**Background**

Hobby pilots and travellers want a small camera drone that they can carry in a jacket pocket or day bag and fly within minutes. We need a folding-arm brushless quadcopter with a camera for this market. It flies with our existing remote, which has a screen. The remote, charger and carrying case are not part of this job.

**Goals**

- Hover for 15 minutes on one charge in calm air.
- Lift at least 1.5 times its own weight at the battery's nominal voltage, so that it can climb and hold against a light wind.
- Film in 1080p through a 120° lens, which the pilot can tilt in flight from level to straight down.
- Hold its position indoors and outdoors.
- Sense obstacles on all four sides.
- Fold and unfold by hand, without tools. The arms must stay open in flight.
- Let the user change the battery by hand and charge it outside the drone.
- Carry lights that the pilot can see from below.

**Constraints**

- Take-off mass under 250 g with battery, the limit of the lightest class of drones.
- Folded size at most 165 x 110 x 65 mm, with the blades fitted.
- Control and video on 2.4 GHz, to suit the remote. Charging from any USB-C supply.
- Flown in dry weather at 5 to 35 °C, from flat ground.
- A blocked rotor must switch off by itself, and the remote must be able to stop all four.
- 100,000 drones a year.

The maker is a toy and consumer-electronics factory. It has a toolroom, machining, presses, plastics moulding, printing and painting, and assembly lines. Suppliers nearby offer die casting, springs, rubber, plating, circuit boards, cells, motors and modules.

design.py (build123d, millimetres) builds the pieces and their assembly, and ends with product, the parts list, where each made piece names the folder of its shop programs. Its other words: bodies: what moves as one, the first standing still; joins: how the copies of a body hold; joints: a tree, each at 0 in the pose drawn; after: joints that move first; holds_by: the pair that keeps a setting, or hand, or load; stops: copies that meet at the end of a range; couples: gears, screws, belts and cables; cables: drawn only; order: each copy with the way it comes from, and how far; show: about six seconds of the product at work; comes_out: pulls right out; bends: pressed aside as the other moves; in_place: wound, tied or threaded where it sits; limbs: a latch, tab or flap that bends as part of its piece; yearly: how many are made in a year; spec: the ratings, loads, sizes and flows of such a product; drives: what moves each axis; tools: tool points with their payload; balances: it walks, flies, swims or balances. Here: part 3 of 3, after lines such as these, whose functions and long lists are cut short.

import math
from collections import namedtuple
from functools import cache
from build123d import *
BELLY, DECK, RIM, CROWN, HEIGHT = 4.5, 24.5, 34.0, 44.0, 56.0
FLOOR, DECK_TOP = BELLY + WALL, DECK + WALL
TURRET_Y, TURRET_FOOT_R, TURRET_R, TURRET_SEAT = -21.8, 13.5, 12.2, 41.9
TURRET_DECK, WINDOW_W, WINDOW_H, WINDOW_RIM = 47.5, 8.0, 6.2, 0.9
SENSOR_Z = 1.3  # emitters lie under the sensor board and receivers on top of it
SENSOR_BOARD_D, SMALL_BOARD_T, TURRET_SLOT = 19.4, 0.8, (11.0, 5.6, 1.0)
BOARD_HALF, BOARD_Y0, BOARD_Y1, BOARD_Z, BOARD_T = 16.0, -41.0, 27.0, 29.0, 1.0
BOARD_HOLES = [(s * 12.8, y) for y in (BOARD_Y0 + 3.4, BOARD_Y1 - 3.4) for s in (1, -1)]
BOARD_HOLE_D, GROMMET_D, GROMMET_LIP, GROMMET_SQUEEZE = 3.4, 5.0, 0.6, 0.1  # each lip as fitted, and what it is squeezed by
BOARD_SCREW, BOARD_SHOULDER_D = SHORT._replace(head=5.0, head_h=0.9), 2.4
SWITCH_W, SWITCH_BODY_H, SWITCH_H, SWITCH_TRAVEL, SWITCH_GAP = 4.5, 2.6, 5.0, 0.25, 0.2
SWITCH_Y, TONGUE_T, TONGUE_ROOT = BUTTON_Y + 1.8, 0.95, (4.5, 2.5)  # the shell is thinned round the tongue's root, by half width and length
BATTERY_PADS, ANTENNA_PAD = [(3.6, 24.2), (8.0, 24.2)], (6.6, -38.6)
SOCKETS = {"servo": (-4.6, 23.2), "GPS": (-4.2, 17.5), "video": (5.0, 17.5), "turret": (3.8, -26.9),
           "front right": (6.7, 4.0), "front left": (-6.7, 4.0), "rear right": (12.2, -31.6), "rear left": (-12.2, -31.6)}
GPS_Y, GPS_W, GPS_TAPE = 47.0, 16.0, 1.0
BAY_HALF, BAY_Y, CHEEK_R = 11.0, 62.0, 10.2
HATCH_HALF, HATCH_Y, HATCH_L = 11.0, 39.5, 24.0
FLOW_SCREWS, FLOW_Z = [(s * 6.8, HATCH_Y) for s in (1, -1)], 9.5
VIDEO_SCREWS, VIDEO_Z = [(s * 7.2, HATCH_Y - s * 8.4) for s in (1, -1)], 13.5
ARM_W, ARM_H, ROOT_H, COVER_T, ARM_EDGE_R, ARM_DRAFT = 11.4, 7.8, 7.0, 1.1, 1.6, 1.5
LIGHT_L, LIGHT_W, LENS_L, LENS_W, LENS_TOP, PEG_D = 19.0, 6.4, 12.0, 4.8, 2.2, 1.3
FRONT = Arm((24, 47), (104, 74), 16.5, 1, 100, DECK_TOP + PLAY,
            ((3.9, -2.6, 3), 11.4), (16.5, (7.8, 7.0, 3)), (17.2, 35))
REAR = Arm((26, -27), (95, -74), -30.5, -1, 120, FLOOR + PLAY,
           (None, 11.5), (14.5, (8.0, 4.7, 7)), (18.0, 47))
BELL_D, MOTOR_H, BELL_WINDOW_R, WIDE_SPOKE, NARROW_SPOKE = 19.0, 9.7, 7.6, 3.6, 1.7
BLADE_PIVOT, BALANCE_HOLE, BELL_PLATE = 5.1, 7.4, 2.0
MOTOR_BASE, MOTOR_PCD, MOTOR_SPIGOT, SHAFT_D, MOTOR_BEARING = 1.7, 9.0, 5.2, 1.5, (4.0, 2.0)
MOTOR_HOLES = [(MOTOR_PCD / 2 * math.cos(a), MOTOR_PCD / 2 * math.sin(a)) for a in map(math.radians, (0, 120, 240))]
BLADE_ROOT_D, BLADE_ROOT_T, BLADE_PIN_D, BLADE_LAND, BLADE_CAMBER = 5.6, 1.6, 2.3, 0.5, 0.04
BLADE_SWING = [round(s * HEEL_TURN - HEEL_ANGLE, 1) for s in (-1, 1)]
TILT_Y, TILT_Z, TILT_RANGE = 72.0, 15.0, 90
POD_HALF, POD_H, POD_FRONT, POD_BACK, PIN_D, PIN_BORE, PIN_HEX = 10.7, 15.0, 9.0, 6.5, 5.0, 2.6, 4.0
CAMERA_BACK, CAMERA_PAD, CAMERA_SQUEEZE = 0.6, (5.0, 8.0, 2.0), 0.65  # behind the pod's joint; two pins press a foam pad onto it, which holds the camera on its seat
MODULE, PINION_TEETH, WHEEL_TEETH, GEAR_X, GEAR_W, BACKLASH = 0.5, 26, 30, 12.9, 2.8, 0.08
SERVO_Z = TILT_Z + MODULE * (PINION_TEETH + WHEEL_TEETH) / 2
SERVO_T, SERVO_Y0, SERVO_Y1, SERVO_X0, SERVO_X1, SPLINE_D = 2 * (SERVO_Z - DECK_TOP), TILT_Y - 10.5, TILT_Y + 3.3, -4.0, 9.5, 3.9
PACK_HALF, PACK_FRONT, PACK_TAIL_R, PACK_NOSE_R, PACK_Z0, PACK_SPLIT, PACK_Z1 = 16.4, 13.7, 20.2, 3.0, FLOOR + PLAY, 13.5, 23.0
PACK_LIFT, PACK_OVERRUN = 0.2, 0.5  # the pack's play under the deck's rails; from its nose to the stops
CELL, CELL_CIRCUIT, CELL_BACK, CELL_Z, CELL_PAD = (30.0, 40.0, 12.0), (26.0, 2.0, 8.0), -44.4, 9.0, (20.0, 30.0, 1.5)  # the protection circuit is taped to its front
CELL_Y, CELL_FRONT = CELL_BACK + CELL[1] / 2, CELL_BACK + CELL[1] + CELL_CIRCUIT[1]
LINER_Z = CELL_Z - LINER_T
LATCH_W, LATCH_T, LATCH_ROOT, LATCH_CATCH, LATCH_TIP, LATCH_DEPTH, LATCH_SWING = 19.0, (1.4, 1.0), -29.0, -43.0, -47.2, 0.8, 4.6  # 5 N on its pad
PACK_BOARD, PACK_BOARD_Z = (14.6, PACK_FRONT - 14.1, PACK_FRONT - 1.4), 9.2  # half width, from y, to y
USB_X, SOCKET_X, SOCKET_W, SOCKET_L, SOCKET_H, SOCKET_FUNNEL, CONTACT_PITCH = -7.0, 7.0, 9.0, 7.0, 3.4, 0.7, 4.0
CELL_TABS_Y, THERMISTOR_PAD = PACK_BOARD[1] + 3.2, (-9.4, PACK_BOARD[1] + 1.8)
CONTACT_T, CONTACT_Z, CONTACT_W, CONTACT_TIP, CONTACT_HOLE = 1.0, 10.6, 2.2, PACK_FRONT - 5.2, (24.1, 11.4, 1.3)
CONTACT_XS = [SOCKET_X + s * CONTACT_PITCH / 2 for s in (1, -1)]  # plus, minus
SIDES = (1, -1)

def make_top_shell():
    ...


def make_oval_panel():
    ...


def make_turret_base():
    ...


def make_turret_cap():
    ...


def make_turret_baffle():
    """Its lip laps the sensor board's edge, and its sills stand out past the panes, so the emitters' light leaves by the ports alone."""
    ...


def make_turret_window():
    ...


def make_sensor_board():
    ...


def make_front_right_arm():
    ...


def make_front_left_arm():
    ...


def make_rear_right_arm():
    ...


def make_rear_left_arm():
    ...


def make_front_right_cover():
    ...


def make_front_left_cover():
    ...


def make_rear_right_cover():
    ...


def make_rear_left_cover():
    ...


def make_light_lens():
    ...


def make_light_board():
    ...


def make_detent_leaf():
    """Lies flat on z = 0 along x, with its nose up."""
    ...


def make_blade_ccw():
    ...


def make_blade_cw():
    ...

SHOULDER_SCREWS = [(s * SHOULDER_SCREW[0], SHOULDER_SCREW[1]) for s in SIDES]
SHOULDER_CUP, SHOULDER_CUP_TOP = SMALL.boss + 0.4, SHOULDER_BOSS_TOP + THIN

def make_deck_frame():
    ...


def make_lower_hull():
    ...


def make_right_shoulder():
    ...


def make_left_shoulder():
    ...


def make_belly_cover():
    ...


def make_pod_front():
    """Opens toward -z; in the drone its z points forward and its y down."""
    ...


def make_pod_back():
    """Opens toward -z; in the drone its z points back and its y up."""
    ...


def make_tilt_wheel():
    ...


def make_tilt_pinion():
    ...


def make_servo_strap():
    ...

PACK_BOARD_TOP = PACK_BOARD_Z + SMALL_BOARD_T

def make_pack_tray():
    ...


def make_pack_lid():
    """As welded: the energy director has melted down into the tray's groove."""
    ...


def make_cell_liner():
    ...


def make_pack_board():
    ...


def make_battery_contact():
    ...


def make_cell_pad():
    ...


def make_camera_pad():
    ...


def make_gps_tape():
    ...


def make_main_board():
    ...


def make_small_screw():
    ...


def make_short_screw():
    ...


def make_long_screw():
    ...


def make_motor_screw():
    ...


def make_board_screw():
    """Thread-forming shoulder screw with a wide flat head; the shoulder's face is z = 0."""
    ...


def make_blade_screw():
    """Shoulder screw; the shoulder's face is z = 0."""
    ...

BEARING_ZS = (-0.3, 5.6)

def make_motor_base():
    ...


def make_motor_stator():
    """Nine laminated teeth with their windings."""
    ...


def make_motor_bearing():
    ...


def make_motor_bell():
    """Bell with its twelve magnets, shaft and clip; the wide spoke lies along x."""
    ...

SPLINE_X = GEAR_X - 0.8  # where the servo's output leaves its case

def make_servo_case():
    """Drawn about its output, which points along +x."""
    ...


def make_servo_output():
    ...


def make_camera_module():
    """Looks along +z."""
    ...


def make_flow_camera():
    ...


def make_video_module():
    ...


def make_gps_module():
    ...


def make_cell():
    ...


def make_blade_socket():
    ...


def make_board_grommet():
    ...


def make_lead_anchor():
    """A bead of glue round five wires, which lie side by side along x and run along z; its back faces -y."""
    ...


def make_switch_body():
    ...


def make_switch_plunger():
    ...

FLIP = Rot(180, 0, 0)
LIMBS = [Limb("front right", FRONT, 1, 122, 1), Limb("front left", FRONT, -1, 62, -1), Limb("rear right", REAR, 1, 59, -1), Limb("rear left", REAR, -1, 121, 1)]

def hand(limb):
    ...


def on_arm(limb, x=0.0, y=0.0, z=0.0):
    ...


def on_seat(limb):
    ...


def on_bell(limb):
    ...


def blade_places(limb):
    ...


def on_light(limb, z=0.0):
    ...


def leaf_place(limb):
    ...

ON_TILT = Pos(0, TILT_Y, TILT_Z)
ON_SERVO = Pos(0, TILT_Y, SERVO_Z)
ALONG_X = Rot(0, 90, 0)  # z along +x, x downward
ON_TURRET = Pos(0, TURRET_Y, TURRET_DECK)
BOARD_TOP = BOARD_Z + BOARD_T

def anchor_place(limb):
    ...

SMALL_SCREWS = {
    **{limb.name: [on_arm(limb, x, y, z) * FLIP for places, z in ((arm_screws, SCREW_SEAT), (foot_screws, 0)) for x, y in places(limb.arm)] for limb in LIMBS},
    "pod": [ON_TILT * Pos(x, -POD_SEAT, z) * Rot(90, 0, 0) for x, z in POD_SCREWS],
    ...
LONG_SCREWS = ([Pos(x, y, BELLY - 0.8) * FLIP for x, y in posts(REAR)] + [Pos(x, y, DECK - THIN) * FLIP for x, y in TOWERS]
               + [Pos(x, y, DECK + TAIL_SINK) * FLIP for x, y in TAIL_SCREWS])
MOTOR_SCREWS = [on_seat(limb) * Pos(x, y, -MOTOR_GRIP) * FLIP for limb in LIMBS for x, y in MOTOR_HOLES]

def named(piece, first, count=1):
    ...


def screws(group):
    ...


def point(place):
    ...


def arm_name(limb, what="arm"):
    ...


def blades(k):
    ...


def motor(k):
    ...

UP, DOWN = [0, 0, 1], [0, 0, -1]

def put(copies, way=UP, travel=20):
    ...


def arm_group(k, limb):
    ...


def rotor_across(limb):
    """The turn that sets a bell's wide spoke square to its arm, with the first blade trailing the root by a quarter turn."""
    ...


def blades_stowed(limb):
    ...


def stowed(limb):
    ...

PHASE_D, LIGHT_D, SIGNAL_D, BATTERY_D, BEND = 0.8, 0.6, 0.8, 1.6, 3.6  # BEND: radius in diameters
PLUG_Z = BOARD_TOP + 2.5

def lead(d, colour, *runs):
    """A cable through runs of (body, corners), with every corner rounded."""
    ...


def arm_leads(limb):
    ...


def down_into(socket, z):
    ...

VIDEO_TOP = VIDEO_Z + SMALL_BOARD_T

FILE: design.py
# Supply: VBAT, 3.7 V from the cell and its protection circuit, 9 A in a climb (7 A in hover, 18 A at most), through the pack's tabs, blade socket, two contacts,
#   two 20 AWG wires and a shunt. The wires cross on their short way up, so that their fields cancel at the compass. VSW, 3.7 V and 1.3 A, behind the power key's switch: servo and lights.
#   +5V, 0.4 A, from a boost converter on VSW, which holds while the cell sags: video module, whose own regulator gives both cameras 3.3 V.
#   +2V8, 0.25 A, from a linear regulator on VSW: processor, radio, bridge controllers, inertial sensor, barometer, GPS and turret.
#   The pack charges from 5 V at 0.5 A on its own USB-C socket; a third wire from the cell brings its thermistor to the charger.
# Motors: each has a three-phase bridge of MOSFETs that reads its back EMF, and three thin-walled 26 AWG wires through arm and eye. They have no brake or encoder.
#   A blocked rotor is switched off when its back EMF is lost or the shunt reads too much.
#   With 0.29 ohm in winding, bridge, wires and pack, a rotor hovers at 9,200 rpm and 0.004 N m, and reaches 12,400 rpm at 3.7 V (1.8 times the weight); on a full cell its controller holds it to 13,000.
# Tilt servo, with its potentiometer: a timer output, by a three-way lead. Lights: one high-side switch, two wires through each arm.
# Camera: a lead through the pod's hollow pin to the video module. Flow camera: a flat flex to the video module, which feeds both and reports by a four-way lead.
# GPS and compass: serial and I2C, by a six-way lead. Turret: a supply pair, and a five-way lead for four outputs and one input. Two quarter-wave antennas.
# Stop: the remote's stop key turns all bridges off. The power key toggles VSW by a latch of its own, whatever the processor does, and resistors then hold every gate shut.
CABLES = [
    *[cable for limb in LIMBS for cable in arm_leads(limb)],
    *[lead(BATTERY_D, colour, ("airframe", [(x, *CONTACT_HOLE[:2]), (x, CONTACT_HOLE[0], 18.6), ((x + pad[0]) / 2, pad[1] + past, 22.8), (*pad, 27.0), (*pad, BOARD_TOP)]))
      for x, pad, past, colour in zip(CONTACT_XS, BATTERY_PADS, (-1.0, 0.8), ("red", "black"))],
    *[lead(1.2, colour, ("battery", [(x, CELL_FRONT - 0.2, 14.5), (x, CELL_TABS_Y, 14.5), (x, CELL_TABS_Y, PACK_BOARD_TOP)])) for x, colour in zip(CONTACT_XS, ("red", "black"))],
    lead(LIGHT_D, "white", ("battery", [(THERMISTOR_PAD[0], CELL_FRONT - 0.2, 14.5), (*THERMISTOR_PAD, 14.5), (*THERMISTOR_PAD, PACK_BOARD_TOP)])),
    lead(SIGNAL_D, "orange", ("airframe", [(-2.4, SERVO_Y0, 30.4), (-2.4, SERVO_Y0 - 4.6, 30.4), (-10, GPS_Y + 9.4, 30.4), (-10, 40, 30.4), (-4.2, 36.5, 30.4), (-4.6, 29, 35.6), *down_into("servo", 35.6)])),
    lead(SIGNAL_D, "white", ("airframe", [(-2.2, GPS_Y - GPS_W / 2 + 1, DECK_TOP + GPS_TAPE + 0.9), (-2.2, 36, DECK_TOP + GPS_TAPE + 0.9), (-2.2, 29, 37.6), *down_into("GPS", 37.6)])),
    lead(SIGNAL_D, "blue", ("airframe", [(-3.5, HATCH_Y - 8.6, VIDEO_TOP + 2.6), (-3.5, HATCH_Y - 8.6, 20.2), (-3.5, 50, 20.2), (3.4, 50, 21.8), (3.4, 33, 21.8),
                                         (3.4, 33, 37.6), *down_into("video", 37.6)])),  # its loop lets the belly cover be lifted off
    lead(SIGNAL_D, "black", ("camera pod", [(-4.2, TILT_Y, TILT_Z), (-GEAR_X + 0.5, TILT_Y, TILT_Z)]),
         ("airframe", [(-16.2, TILT_Y, TILT_Z), (-16.2, BAY_Y + 2.8, TILT_Z), (-8, BAY_Y - 5.8, 19.9), (3.5, HATCH_Y + 8.6, 19.9), (3.5, HATCH_Y + 8.6, VIDEO_TOP + 2.6)])),
    lead(0.3, "orange", ("airframe", [(2.6, HATCH_Y - 4, FLOW_Z + 0.4), (2.6, HATCH_Y - 12.4, FLOW_Z + 0.4), (2.6, HATCH_Y - 12.4, VIDEO_Z + 0.4), (2.6, HATCH_Y - 11, VIDEO_Z + 0.4)])),
    *[lead(SIGNAL_D, colour, ("airframe", [(x, TURRET_Y, TURRET_DECK - 0.5), (x, TURRET_Y, 37.4), (lane - 4, -11 - lane, 37.4), (7 - lane, -11 - lane, 37.4),
                                           (SOCKETS["turret"][0] - x, SOCKETS["turret"][1], 37.4), (SOCKETS["turret"][0] - x, SOCKETS["turret"][1], PLUG_Z)]))
      for lane, x, colour in ((-1, -1, "grey"), (0, 2, "black"), (1, 3, "red"))],  # pins 1 to 5, 6 and 7 of both sockets
    lead(SIGNAL_D, "grey", ("airframe", [(*ANTENNA_PAD, BOARD_TOP), (*ANTENNA_PAD, 36.5), (-10, -41, 36.5), (-15, -33, 36.5)])),
    lead(SIGNAL_D, "grey", ("airframe", [(8.8, HATCH_Y + 6.5, VIDEO_TOP), (8.8, HATCH_Y + 6.5, 19.5), (12, 54, 19.5), (17, 52, 19.5), (17, 34.5, 19.5)])),
]

GREY, DARK, BLACK, STEEL = "#d9d9db plastic", "#3a3b3e plastic", "black plastic", "zinc steel"
MOTOR = "brushless outrunner motor 1504, 5000 KV, 0.1 ohm, 3.7 V 6 A, 9 slots 12 poles, sensorless"
SERVO = "micro servo 13.8 x 6.6 x 16, 3.7 V, with potentiometer, 0.015 N m"
SWITCH = "tactile switch PTS647 4.5 x 4.5 x 5, 2.5 N, 12 V 50 mA"


def made(name, material="ABS", finish=GREY, **more):
    return {name: {"folder": name.lower().replace(" ", "_"), "material": material, "finish": finish, **more}}


def tapped(places, z0, z1):
    return [{"male": False, "d": 1.6, "pitch": 0.35, "from": [x, y, z0], "to": [x, y, z1]} for x, y in places]


PIECES = {
    **made("Top shell"), **made("Oval panel"), **made("Deck frame"), **made("Lower hull"), **made("Belly cover"), **made("Right shoulder"), **made("Left shoulder"),
    **made("Turret base"), **made("Turret cap"), **made("Turret baffle", finish=BLACK), **made("Turret window", "PC", "#1c1418 plastic"),
    **{name: piece for limb in LIMBS for what in ("arm", "cover") for name, piece in made(arm_name(limb, what)[:-2]).items()},
    **made("Light lens", "PC", "clear"), **made("Detent leaf", "stainless spring steel 301", "stainless steel", flexible=True),
    **made("Blade CCW", "PA6", "#8e9093 plastic"), **made("Blade CW", "PA6", "#8e9093 plastic"),
    **made("Pod front", finish=DARK), **made("Pod back", finish=DARK), **made("Servo strap"),
    **made("Tilt wheel", "acetal (POM)", "white plastic"), **made("Tilt pinion", "PA6", "white plastic"),
    **made("Pack tray"), **made("Pack lid", set=True), **made("Cell liner", "PC", BLACK), **made("Battery contact", "brass C260", "gold"),
    **made("Cell pad", "foam", "black foam"), **made("Camera pad", "foam", "black foam"), **made("GPS tape", "foam", "black foam"),
    **{name: piece for board in ("Main board", "Light board", "Sensor board", "Pack board") for name, piece in made(board, "FR4", "green").items()},
    "Motor base": {"bought": MOTOR, "material": "aluminium", "finish": "#2a2a2c paint", "grams": 0.7, "threads": tapped(MOTOR_HOLES, 0, MOTOR_BASE)},
    "Motor stator": {"bought": MOTOR, "material": "steel", "finish": "#3d342f paint", "grams": 3.9},
    "Motor bearing": {"bought": MOTOR, "material": "steel", "finish": "steel", "grams": 0.15},
    "Motor bell": {"bought": MOTOR, "material": "aluminium", "finish": "aluminium", "grams": 3.9, "threads": tapped([(s * BLADE_PIVOT, 0) for s in SIDES], MOTOR_H, MOTOR_H - BELL_PLATE)},
    "Servo case": {"bought": SERVO, "material": "plastic", "finish": BLACK, "grams": 1.6},
    "Servo output": {"bought": SERVO, "material": "plastic", "finish": "white plastic", "grams": 0.1},
    "Switch body": {"bought": SWITCH, "material": "plastic", "finish": BLACK, "grams": 0.1},

    "Switch plunger": {"bought": SWITCH, "material": "plastic", "finish": DARK, "grams": 0.02},
    "Camera module": {"bought": "camera module 1080p with 120 degree lens, 3.3 V 0.4 W", "material": "plastic", "finish": BLACK, "grams": 1.3},
    "Flow camera": {"bought": "optical flow camera module, 3.3 V 0.1 W", "material": "plastic", "finish": BLACK, "grams": 0.8},
    "Video module": {"bought": "WiFi video transmitter module 2.4 GHz, 5 V 1.2 W, with a regulator for its cameras", "material": "FR4", "finish": "#1f4f8f plastic", "grams": 2.6},
    "GPS module": {"bought": "GPS and compass module 16 x 16 with patch antenna, 2.8 V 0.1 W", "material": "ceramic", "finish": "#c9a98c plastic", "grams": 2.8},
    "Cell": {"bought": "lithium polymer battery cell 123040, 3.7 V 1.8 Ah 15C, with protection circuit and thermistor", "material": "aluminium", "finish": "aluminium", "grams": 28},
    "Blade socket": {"bought": "battery blade socket, 2 poles, 4 mm pitch, 20 A", "material": "plastic", "finish": BLACK, "grams": 0.4},
    "Board grommet": {"bought": "silicone damping grommet 2.4 x 5 x 2.4", "material": "silicone", "finish": "#3060b0 rubber", "grams": 0.03},
    "Board screw": {"bought": "thread-forming shoulder screw 1.4 x 4, shoulder 2.4 x 2.2, head 5, cross recess", "material": "steel", "finish": "blackened steel", "grams": 0.24,
                    "threads": [{"male": True, "d": BOARD_SCREW.d, "pitch": -0.45, "from": [0, 0, 0], "to": [0, 0, -BOARD_SCREW.length]}]},
    "Lead anchor": {"bought": "bead of polyamide hot-melt resin, as strain relief", "material": "resin", "finish": "#d8b56a plastic", "grams": 0.04},
    "Blade screw": {"bought": "propeller shoulder screw M1.6 x 2, shoulder 2.3, cross recess, with locking patch", "material": "steel", "finish": STEEL, "grams": 0.14,
                    "threads": [{"male": True, "d": 1.6, "pitch": 0.35, "from": [0, 0, 0], "to": [0, 0, -BELL_PLATE]}]},
    "Small screw": {"bought": "TAPPING 1.4x5"}, "Short screw": {"bought": "TAPPING 1.4x4"}, "Long screw": {"bought": "TAPPING 1.7x14"}, "Motor screw": {"bought": "ISO7045 M1.6x3 nylon patch"},
}

PACK = ["Pack tray-1", "Pack lid-1", "Cell-1", "Cell pad-1", "Cell liner-1", "Pack board-1", "Blade socket-1"]
BODIES = {"airframe": [], "camera pod": ["Pod front-1", "Pod back-1", "Camera module-1", "Camera pad-1", "Tilt wheel-1", *screws("pod")],
          "servo shaft": ["Servo output-1", "Tilt pinion-1", *screws("pinion")], "battery": PACK, "switch plunger": ["Switch plunger-1"]}
JOINTS, STOPS, DRIVES = [], [], []
for k, limb in enumerate(LIMBS):
    arm, rotor, wall = f"{limb.name} arm", f"{limb.name} rotor", "Deck frame-1" if limb.arm is FRONT else "Lower hull-1"
    BODIES[arm] = [arm_name(limb), arm_name(limb, "cover"), *motor(k), *named("Motor screw", 3 * k + 1, 3), f"Light board-{k + 1}", f"Light lens-{k + 1}", *screws(limb.name)]
    BODIES[rotor] = [f"Motor bell-{k + 1}", *named("Blade screw", 2 * k + 1, 2)]
    behind = LIMBS[k + 2] if limb.arm is FRONT else None  # the rear arm on that side folds first
    first = {**stowed(limb), **({**stowed(behind), f"{behind.name} fold": REAR.fold} if behind else {})}
    JOINTS += [{"name": f"{limb.name} fold", "type": "hinge", "on": "airframe", "moves": arm, "at": point(on_arm(limb, z=ROOT_H / 2)), "axis": [0, 0, -hand(limb)],
                "range": [0, limb.arm.fold], "after": first, "lifted": True, "holds_by": [f"Detent leaf-{k + 1}", arm_name(limb)]},
               {"name": rotor, "type": "hinge", "on": arm, "moves": rotor, "at": point(on_seat(limb) * Pos(0, 0, MOTOR_H / 2)), "axis": [0, 0, limb.spin]}]
    STOPS += [{"joint": f"{limb.name} fold", "at": end, "between": [arm_name(limb), wall]} for end in (0, limb.arm.fold)]
    DRIVES.append({"joint": rotor, "by": [f"Motor stator-{k + 1}", f"Motor bell-{k + 1}"], "rated": 0.007, "peak": 0.01, "speed": 78000})
    for n, (copy, place) in enumerate(zip(blades(k), blade_places(limb)), 1):
        BODIES[f"{limb.name} blade {n}"] = [copy]
        JOINTS.append({"name": f"{limb.name} blade {n}", "type": "hinge", "on": rotor, "moves": f"{limb.name} blade {n}", "at": point(place * Pos(0, 0, BLADE_ROOT_T / 2)),
                       "axis": [0, 0, limb.spin], "range": BLADE_SWING, "holds_by": "load"})
        STOPS += [{"joint": f"{limb.name} blade {n}", "at": end, "between": [copy, f"Motor bell-{k + 1}"]} for end in BLADE_SWING]

SPIN = 1800


def all_rotors(turn):
    return {f"{limb.name} rotor": turn(limb) for limb in LIMBS}


if __name__ == "__main__":
    small_screw, long_screw, motor_screw, blade_screw = make_small_screw(), make_long_screw(), make_motor_screw(), make_blade_screw()
    motor_base, motor_stator, motor_bearing, motor_bell = make_motor_base(), make_motor_stator(), make_motor_bearing(), make_motor_bell()
    blade_ccw, blade_cw, light_lens, light_board = make_blade_ccw(), make_blade_cw(), make_light_lens(), make_light_board()
    detent_leaf, battery_contact, board_grommet = make_detent_leaf(), make_battery_contact(), make_board_grommet()
    short_screw, board_screw, lead_anchor = make_short_screw(), make_board_screw(), make_lead_anchor()
    assembly = Compound(children=[
        make_lower_hull(),  # Lower hull-1
        make_deck_frame(),  # Deck frame-1
        make_top_shell(),  # Top shell-1
        make_oval_panel(),  # Oval panel-1
        make_right_shoulder(),  # Right shoulder-1
        make_left_shoulder(),  # Left shoulder-1
        make_belly_cover(),  # Belly cover-1
        Pos(0, TURRET_Y, TURRET_SEAT) * make_turret_base(),  # Turret base-1
        ON_TURRET * make_turret_baffle(),  # Turret baffle-1
        ON_TURRET * make_turret_window(),  # Turret window-1
        ON_TURRET * Pos(0, 0, SENSOR_Z) * make_sensor_board(),  # Sensor board-1
        ON_TURRET * make_turret_cap(),  # Turret cap-1
        on_arm(LIMBS[0]) * make_front_right_arm(),  # Front right arm-1
        on_arm(LIMBS[1]) * make_front_left_arm(),  # Front left arm-1
        on_arm(LIMBS[2]) * make_rear_right_arm(),  # Rear right arm-1
        on_arm(LIMBS[3]) * make_rear_left_arm(),  # Rear left arm-1
        on_arm(LIMBS[0]) * make_front_right_cover(),  # Front right cover-1
        on_arm(LIMBS[1]) * make_front_left_cover(),  # Front left cover-1
        on_arm(LIMBS[2]) * make_rear_right_cover(),  # Rear right cover-1
        on_arm(LIMBS[3]) * make_rear_left_cover(),  # Rear left cover-1
        *[on_light(limb) * light_lens for limb in LIMBS],  # Light lens
        *[on_light(limb, LENS_TOP + SMALL_BOARD_T) * FLIP * light_board for limb in LIMBS],  # Light board
        *[leaf_place(limb) * detent_leaf for limb in LIMBS],  # Detent leaf
        *[on_seat(limb) * motor_base for limb in LIMBS],  # Motor base
        *[on_seat(limb) * motor_stator for limb in LIMBS],  # Motor stator
        *[on_seat(limb) * Pos(0, 0, z) * motor_bearing for limb in LIMBS for z in BEARING_ZS],  # Motor bearing
        *[on_bell(limb) * motor_bell for limb in LIMBS],  # Motor bell
        *[place * blade_ccw for limb in LIMBS if limb.spin > 0 for place in blade_places(limb)],  # Blade CCW
        *[place * blade_cw for limb in LIMBS if limb.spin < 0 for place in blade_places(limb)],  # Blade CW
        *[place * blade_screw for limb in LIMBS for place in blade_places(limb)],  # Blade screw
        ON_TILT * Rot(-90, 0, 0) * make_pod_front(),  # Pod front-1
        ON_TILT * Rot(90, 0, 0) * make_pod_back(),  # Pod back-1
        ON_TILT * Rot(-90, 0, 0) * make_camera_module(),  # Camera module-1
        ON_TILT * Rot(90, 0, 0) * Pos(0, 0, CAMERA_BACK) * make_camera_pad(),  # Camera pad-1
        ON_TILT * Plane.YZ.offset(GEAR_X).location * make_tilt_wheel(),  # Tilt wheel-1
        ON_SERVO * Pos(GEAR_X, 0, 0) * ALONG_X * make_tilt_pinion(),  # Tilt pinion-1
        ON_SERVO * make_servo_case(),  # Servo case-1
        ON_SERVO * Pos(SERVO_X1, 0, 0) * ALONG_X * make_servo_output(),  # Servo output-1
        Pos(0, 0, DECK_TOP + SERVO_T) * make_servo_strap(),  # Servo strap-1
        Pos(0, 0, BOARD_Z) * make_main_board(),  # Main board-1
        *[Pos(x, y, BOARD_Z) * board_grommet for x, y in BOARD_HOLES],  # Board grommet
        *[Pos(x, y, BOARD_Z - GROMMET_LIP) * board_screw for x, y in BOARD_HOLES],  # Board screw
        *[anchor_place(limb) * lead_anchor for limb in LIMBS],  # Lead anchor
        Pos(0, SWITCH_Y, BOARD_TOP) * make_switch_body(),  # Switch body-1
        Pos(0, SWITCH_Y, BOARD_TOP) * make_switch_plunger(),  # Switch plunger-1
        Pos(0, GPS_Y, DECK_TOP) * make_gps_tape(),  # GPS tape-1
        Pos(0, GPS_Y, DECK_TOP + GPS_TAPE) * make_gps_module(),  # GPS module-1
        Pos(0, HATCH_Y, FLOW_Z) * make_flow_camera(),  # Flow camera-1
        Pos(0, HATCH_Y, VIDEO_Z) * make_video_module(),  # Video module-1
        *[Plane.YZ.offset(x - CONTACT_T / 2).location * battery_contact for x in CONTACT_XS],  # Battery contact
        make_pack_tray(),  # Pack tray-1
        make_pack_lid(),  # Pack lid-1
        Pos(0, CELL_Y, CELL_Z) * make_cell(),  # Cell-1
        Pos(0, CELL_Y, CELL_Z + CELL[2]) * make_cell_pad(),  # Cell pad-1
        Pos(0, 0, LINER_Z) * make_cell_liner(),  # Cell liner-1
        Pos(0, 0, PACK_BOARD_Z) * make_pack_board(),  # Pack board-1
        Pos(SOCKET_X, PACK_FRONT - 0.2, PACK_BOARD_TOP) * make_blade_socket(),  # Blade socket-1
        *[place * small_screw for places in SMALL_SCREWS.values() for place in places],  # Small screw
        *[Pos(x, y, SHOULDER_CUP_TOP) * short_screw for x, y in SHOULDER_SCREWS],  # Short screw
        *[place * long_screw for place in LONG_SCREWS],  # Long screw
        *[place * motor_screw for place in MOTOR_SCREWS],  # Motor screw
    ])

product = {
    "name": "Folding-arm brushless camera drone (quadcopter)",
    "yearly": 100000,
    "pieces": PIECES,
    "bodies": BODIES,
    # The pack is welded by ultrasound. The tape, the liner and the pads of cell and camera are self-adhesive; each pad is squeezed by a third
    "joins": [["Oval panel-1", "Top shell-1", "snap"], ["Pack lid-1", "Pack tray-1", "weld"], ["Cell pad-1", "Cell-1", "glue"], ["Camera pad-1", "Camera module-1", "glue"],
              ["Cell liner-1", "Pack tray-1", "glue"], *[[bead, "Deck frame-1", "glue"] for bead in named("Lead anchor", 1, 4)],
              ["GPS tape-1", "Deck frame-1", "glue"], ["GPS module-1", "GPS tape-1", "glue"], ["Tilt wheel-1", "Pod front-1", "press"], ["Tilt wheel-1", "Pod back-1", "press"],
              ["Blade socket-1", "Pack board-1", "solder"], ["Switch body-1", "Main board-1", "solder"]],
    "joints": JOINTS + [
        {"name": "camera tilt", "type": "hinge", "on": "airframe", "moves": "camera pod", "at": point(ON_TILT), "axis": [-1, 0, 0], "range": [0, TILT_RANGE]},
        {"name": "servo shaft", "type": "hinge", "on": "airframe", "moves": "servo shaft", "at": [SPLINE_X, TILT_Y, SERVO_Z], "axis": [-1, 0, 0]},
        {"name": "battery slide", "type": "slide", "on": "airframe", "moves": "battery", "at": [0, 0, PACK_SPLIT], "axis": [0, -1, 0], "range": [-PACK_OVERRUN, 65], "comes_out": True,
         "after": {"battery latch": LATCH_SWING}, "holds_by": ["Pack tray-1", "Lower hull-1"]},
        {"name": "switch", "type": "slide", "on": "airframe", "moves": "switch plunger", "at": [0, SWITCH_Y, BOARD_TOP + 2], "axis": DOWN, "range": [0, SWITCH_TRAVEL],
         "holds_by": ["Switch body-1", "Switch plunger-1"]}],
    "stops": STOPS,
    "couples": [{"follows": "servo shaft", "drive": "camera tilt", "ratio": -WHEEL_TEETH / PINION_TEETH, "between": ["Tilt pinion-1", "Tilt wheel-1"]}],
    "limbs": [{"name": "battery latch", "of": "Pack tray-1", "box": [[-LATCH_W / 2 - 0.4, LATCH_TIP - 0.4, BELLY], [LATCH_W / 2 + 0.4, LATCH_ROOT, PACK_Z0 + LATCH_T[0] + 0.1]],
               "at": [0, LATCH_ROOT, PACK_Z0 + LATCH_T[0] / 2], "axis": [-1, 0, 0], "range": [0, LATCH_SWING]}],
    "bends": [[f"Detent leaf-{k + 1}", arm_name(limb)] for k, limb in enumerate(LIMBS)],
    "drives": DRIVES + [{"joint": "camera tilt", "by": ["Servo case-1", "Servo output-1"], "rated": 0.007, "peak": 0.015, "speed": 60}],
    "tools": [{"on": "Camera module-1", "at": [0, TILT_Y + POD_FRONT, TILT_Z], "payload_kg": 0}],
    "balances": True,
    "cables": CABLES,
    # Leads are laid in, soldered and plugged as each group goes in; the order lists only the pieces
    "order": [
        {"put": ["Lower hull-1"]}, put(named("Battery contact", 1, 2)), put(named("Detent leaf", 3, 2)),
        *[step for k in (2, 3) for step in (arm_group(k, LIMBS[k]), put(f"@{LIMBS[k].name} arm", UP, 30))],
        put(["Right shoulder-1", "Left shoulder-1"]), put(named("Long screw", 1, 2), DOWN),
        {"group": "pod", "steps": [{"put": ["Pod front-1"]}, put("Camera module-1", [0, -1, 0]), put("Camera pad-1", [0, -1, 0]), put("Pod back-1", [0, -1, 0]),
                                   put(screws("pod"), [0, -1, 0]), put("Tilt wheel-1", [1, 0, 0])]},
        put("@pod", UP, 25), put("Deck frame-1"), put(named("Short screw", 1, 2)), {"put": named("Lead anchor", 3, 2), "in_place": "poured"},
        {"group": "servo", "steps": [{"put": ["Servo case-1", "Servo output-1"]}, put("Tilt pinion-1", [1, 0, 0]), put(screws("pinion"), [1, 0, 0])]},
        put("@servo"), put("Servo strap-1"), put(screws("strap")),
        {"group": "flight controller", "steps": [{"put": ["Main board-1"]}, put(["Switch body-1", "Switch plunger-1"]), put(named("Board grommet", 1, 4))]},
        put("@flight controller"), put(named("Board screw", 1, 4)), put("GPS tape-1"), put("GPS module-1"), put(named("Detent leaf", 1, 2)),
        *[step for k in (0, 1) for step in (arm_group(k, LIMBS[k]), put(f"@{LIMBS[k].name} arm", UP, 40))], {"put": named("Lead anchor", 1, 2), "in_place": "poured"},
        {"group": "turret", "steps": [{"put": ["Turret base-1"]}, put("Sensor board-1"), put("Turret baffle-1"), put("Turret window-1"), put("Turret cap-1"), put(screws("cap"), DOWN)]},
        {"group": "top", "steps": [{"put": ["Top shell-1"]}, put("Oval panel-1"), put("@turret"), put(screws("turret"), DOWN)]},
        put("@top"), put(named("Long screw", 3, 6), DOWN, 40),
        {"group": "belly", "steps": [{"put": ["Belly cover-1"]}, put("Flow camera-1"), put(screws("flow")), put("Video module-1"), put(screws("video"))]},
        put("@belly", DOWN), put(screws("belly"), DOWN),
        put([copy for k in range(4) for copy in blades(k)]), put(named("Blade screw", 1, 8)),
        {"group": "pack", "steps": [{"put": ["Pack tray-1"]}, {"group": "pack electrics", "steps": [{"put": ["Pack board-1"]}, put("Blade socket-1")]}, put("@pack electrics"),
                                    put("Cell liner-1"), put("Cell-1"), put("Cell pad-1"), put("Pack lid-1")]},
        put("@pack", [0, -1, 0], 85)],
    "show": [{"light": True, "seconds": 0.3},
             {"move": {**all_rotors(lambda limb: SPIN / 2), "camera tilt": TILT_RANGE}, "seconds": 1.6, "steady": True},
             {"move": {**all_rotors(lambda limb: SPIN + rotor_across(limb)), "camera tilt": 0}, "seconds": 1.6, "steady": True},
             {"move": {joint: turn for limb in LIMBS for joint, turn in blades_stowed(limb).items()}, "seconds": 0.7},
             {"move": {f"{limb.name} fold": limb.arm.fold for limb in LIMBS[2:]}, "seconds": 1.0},
             {"move": {f"{limb.name} fold": limb.arm.fold for limb in LIMBS[:2]}, "seconds": 1.0}],
    "spec": {"size": [268, 253, HEIGHT], "grams": 183, "volts": 3.7, "watts": 24, "run_hours": 0.25},
}
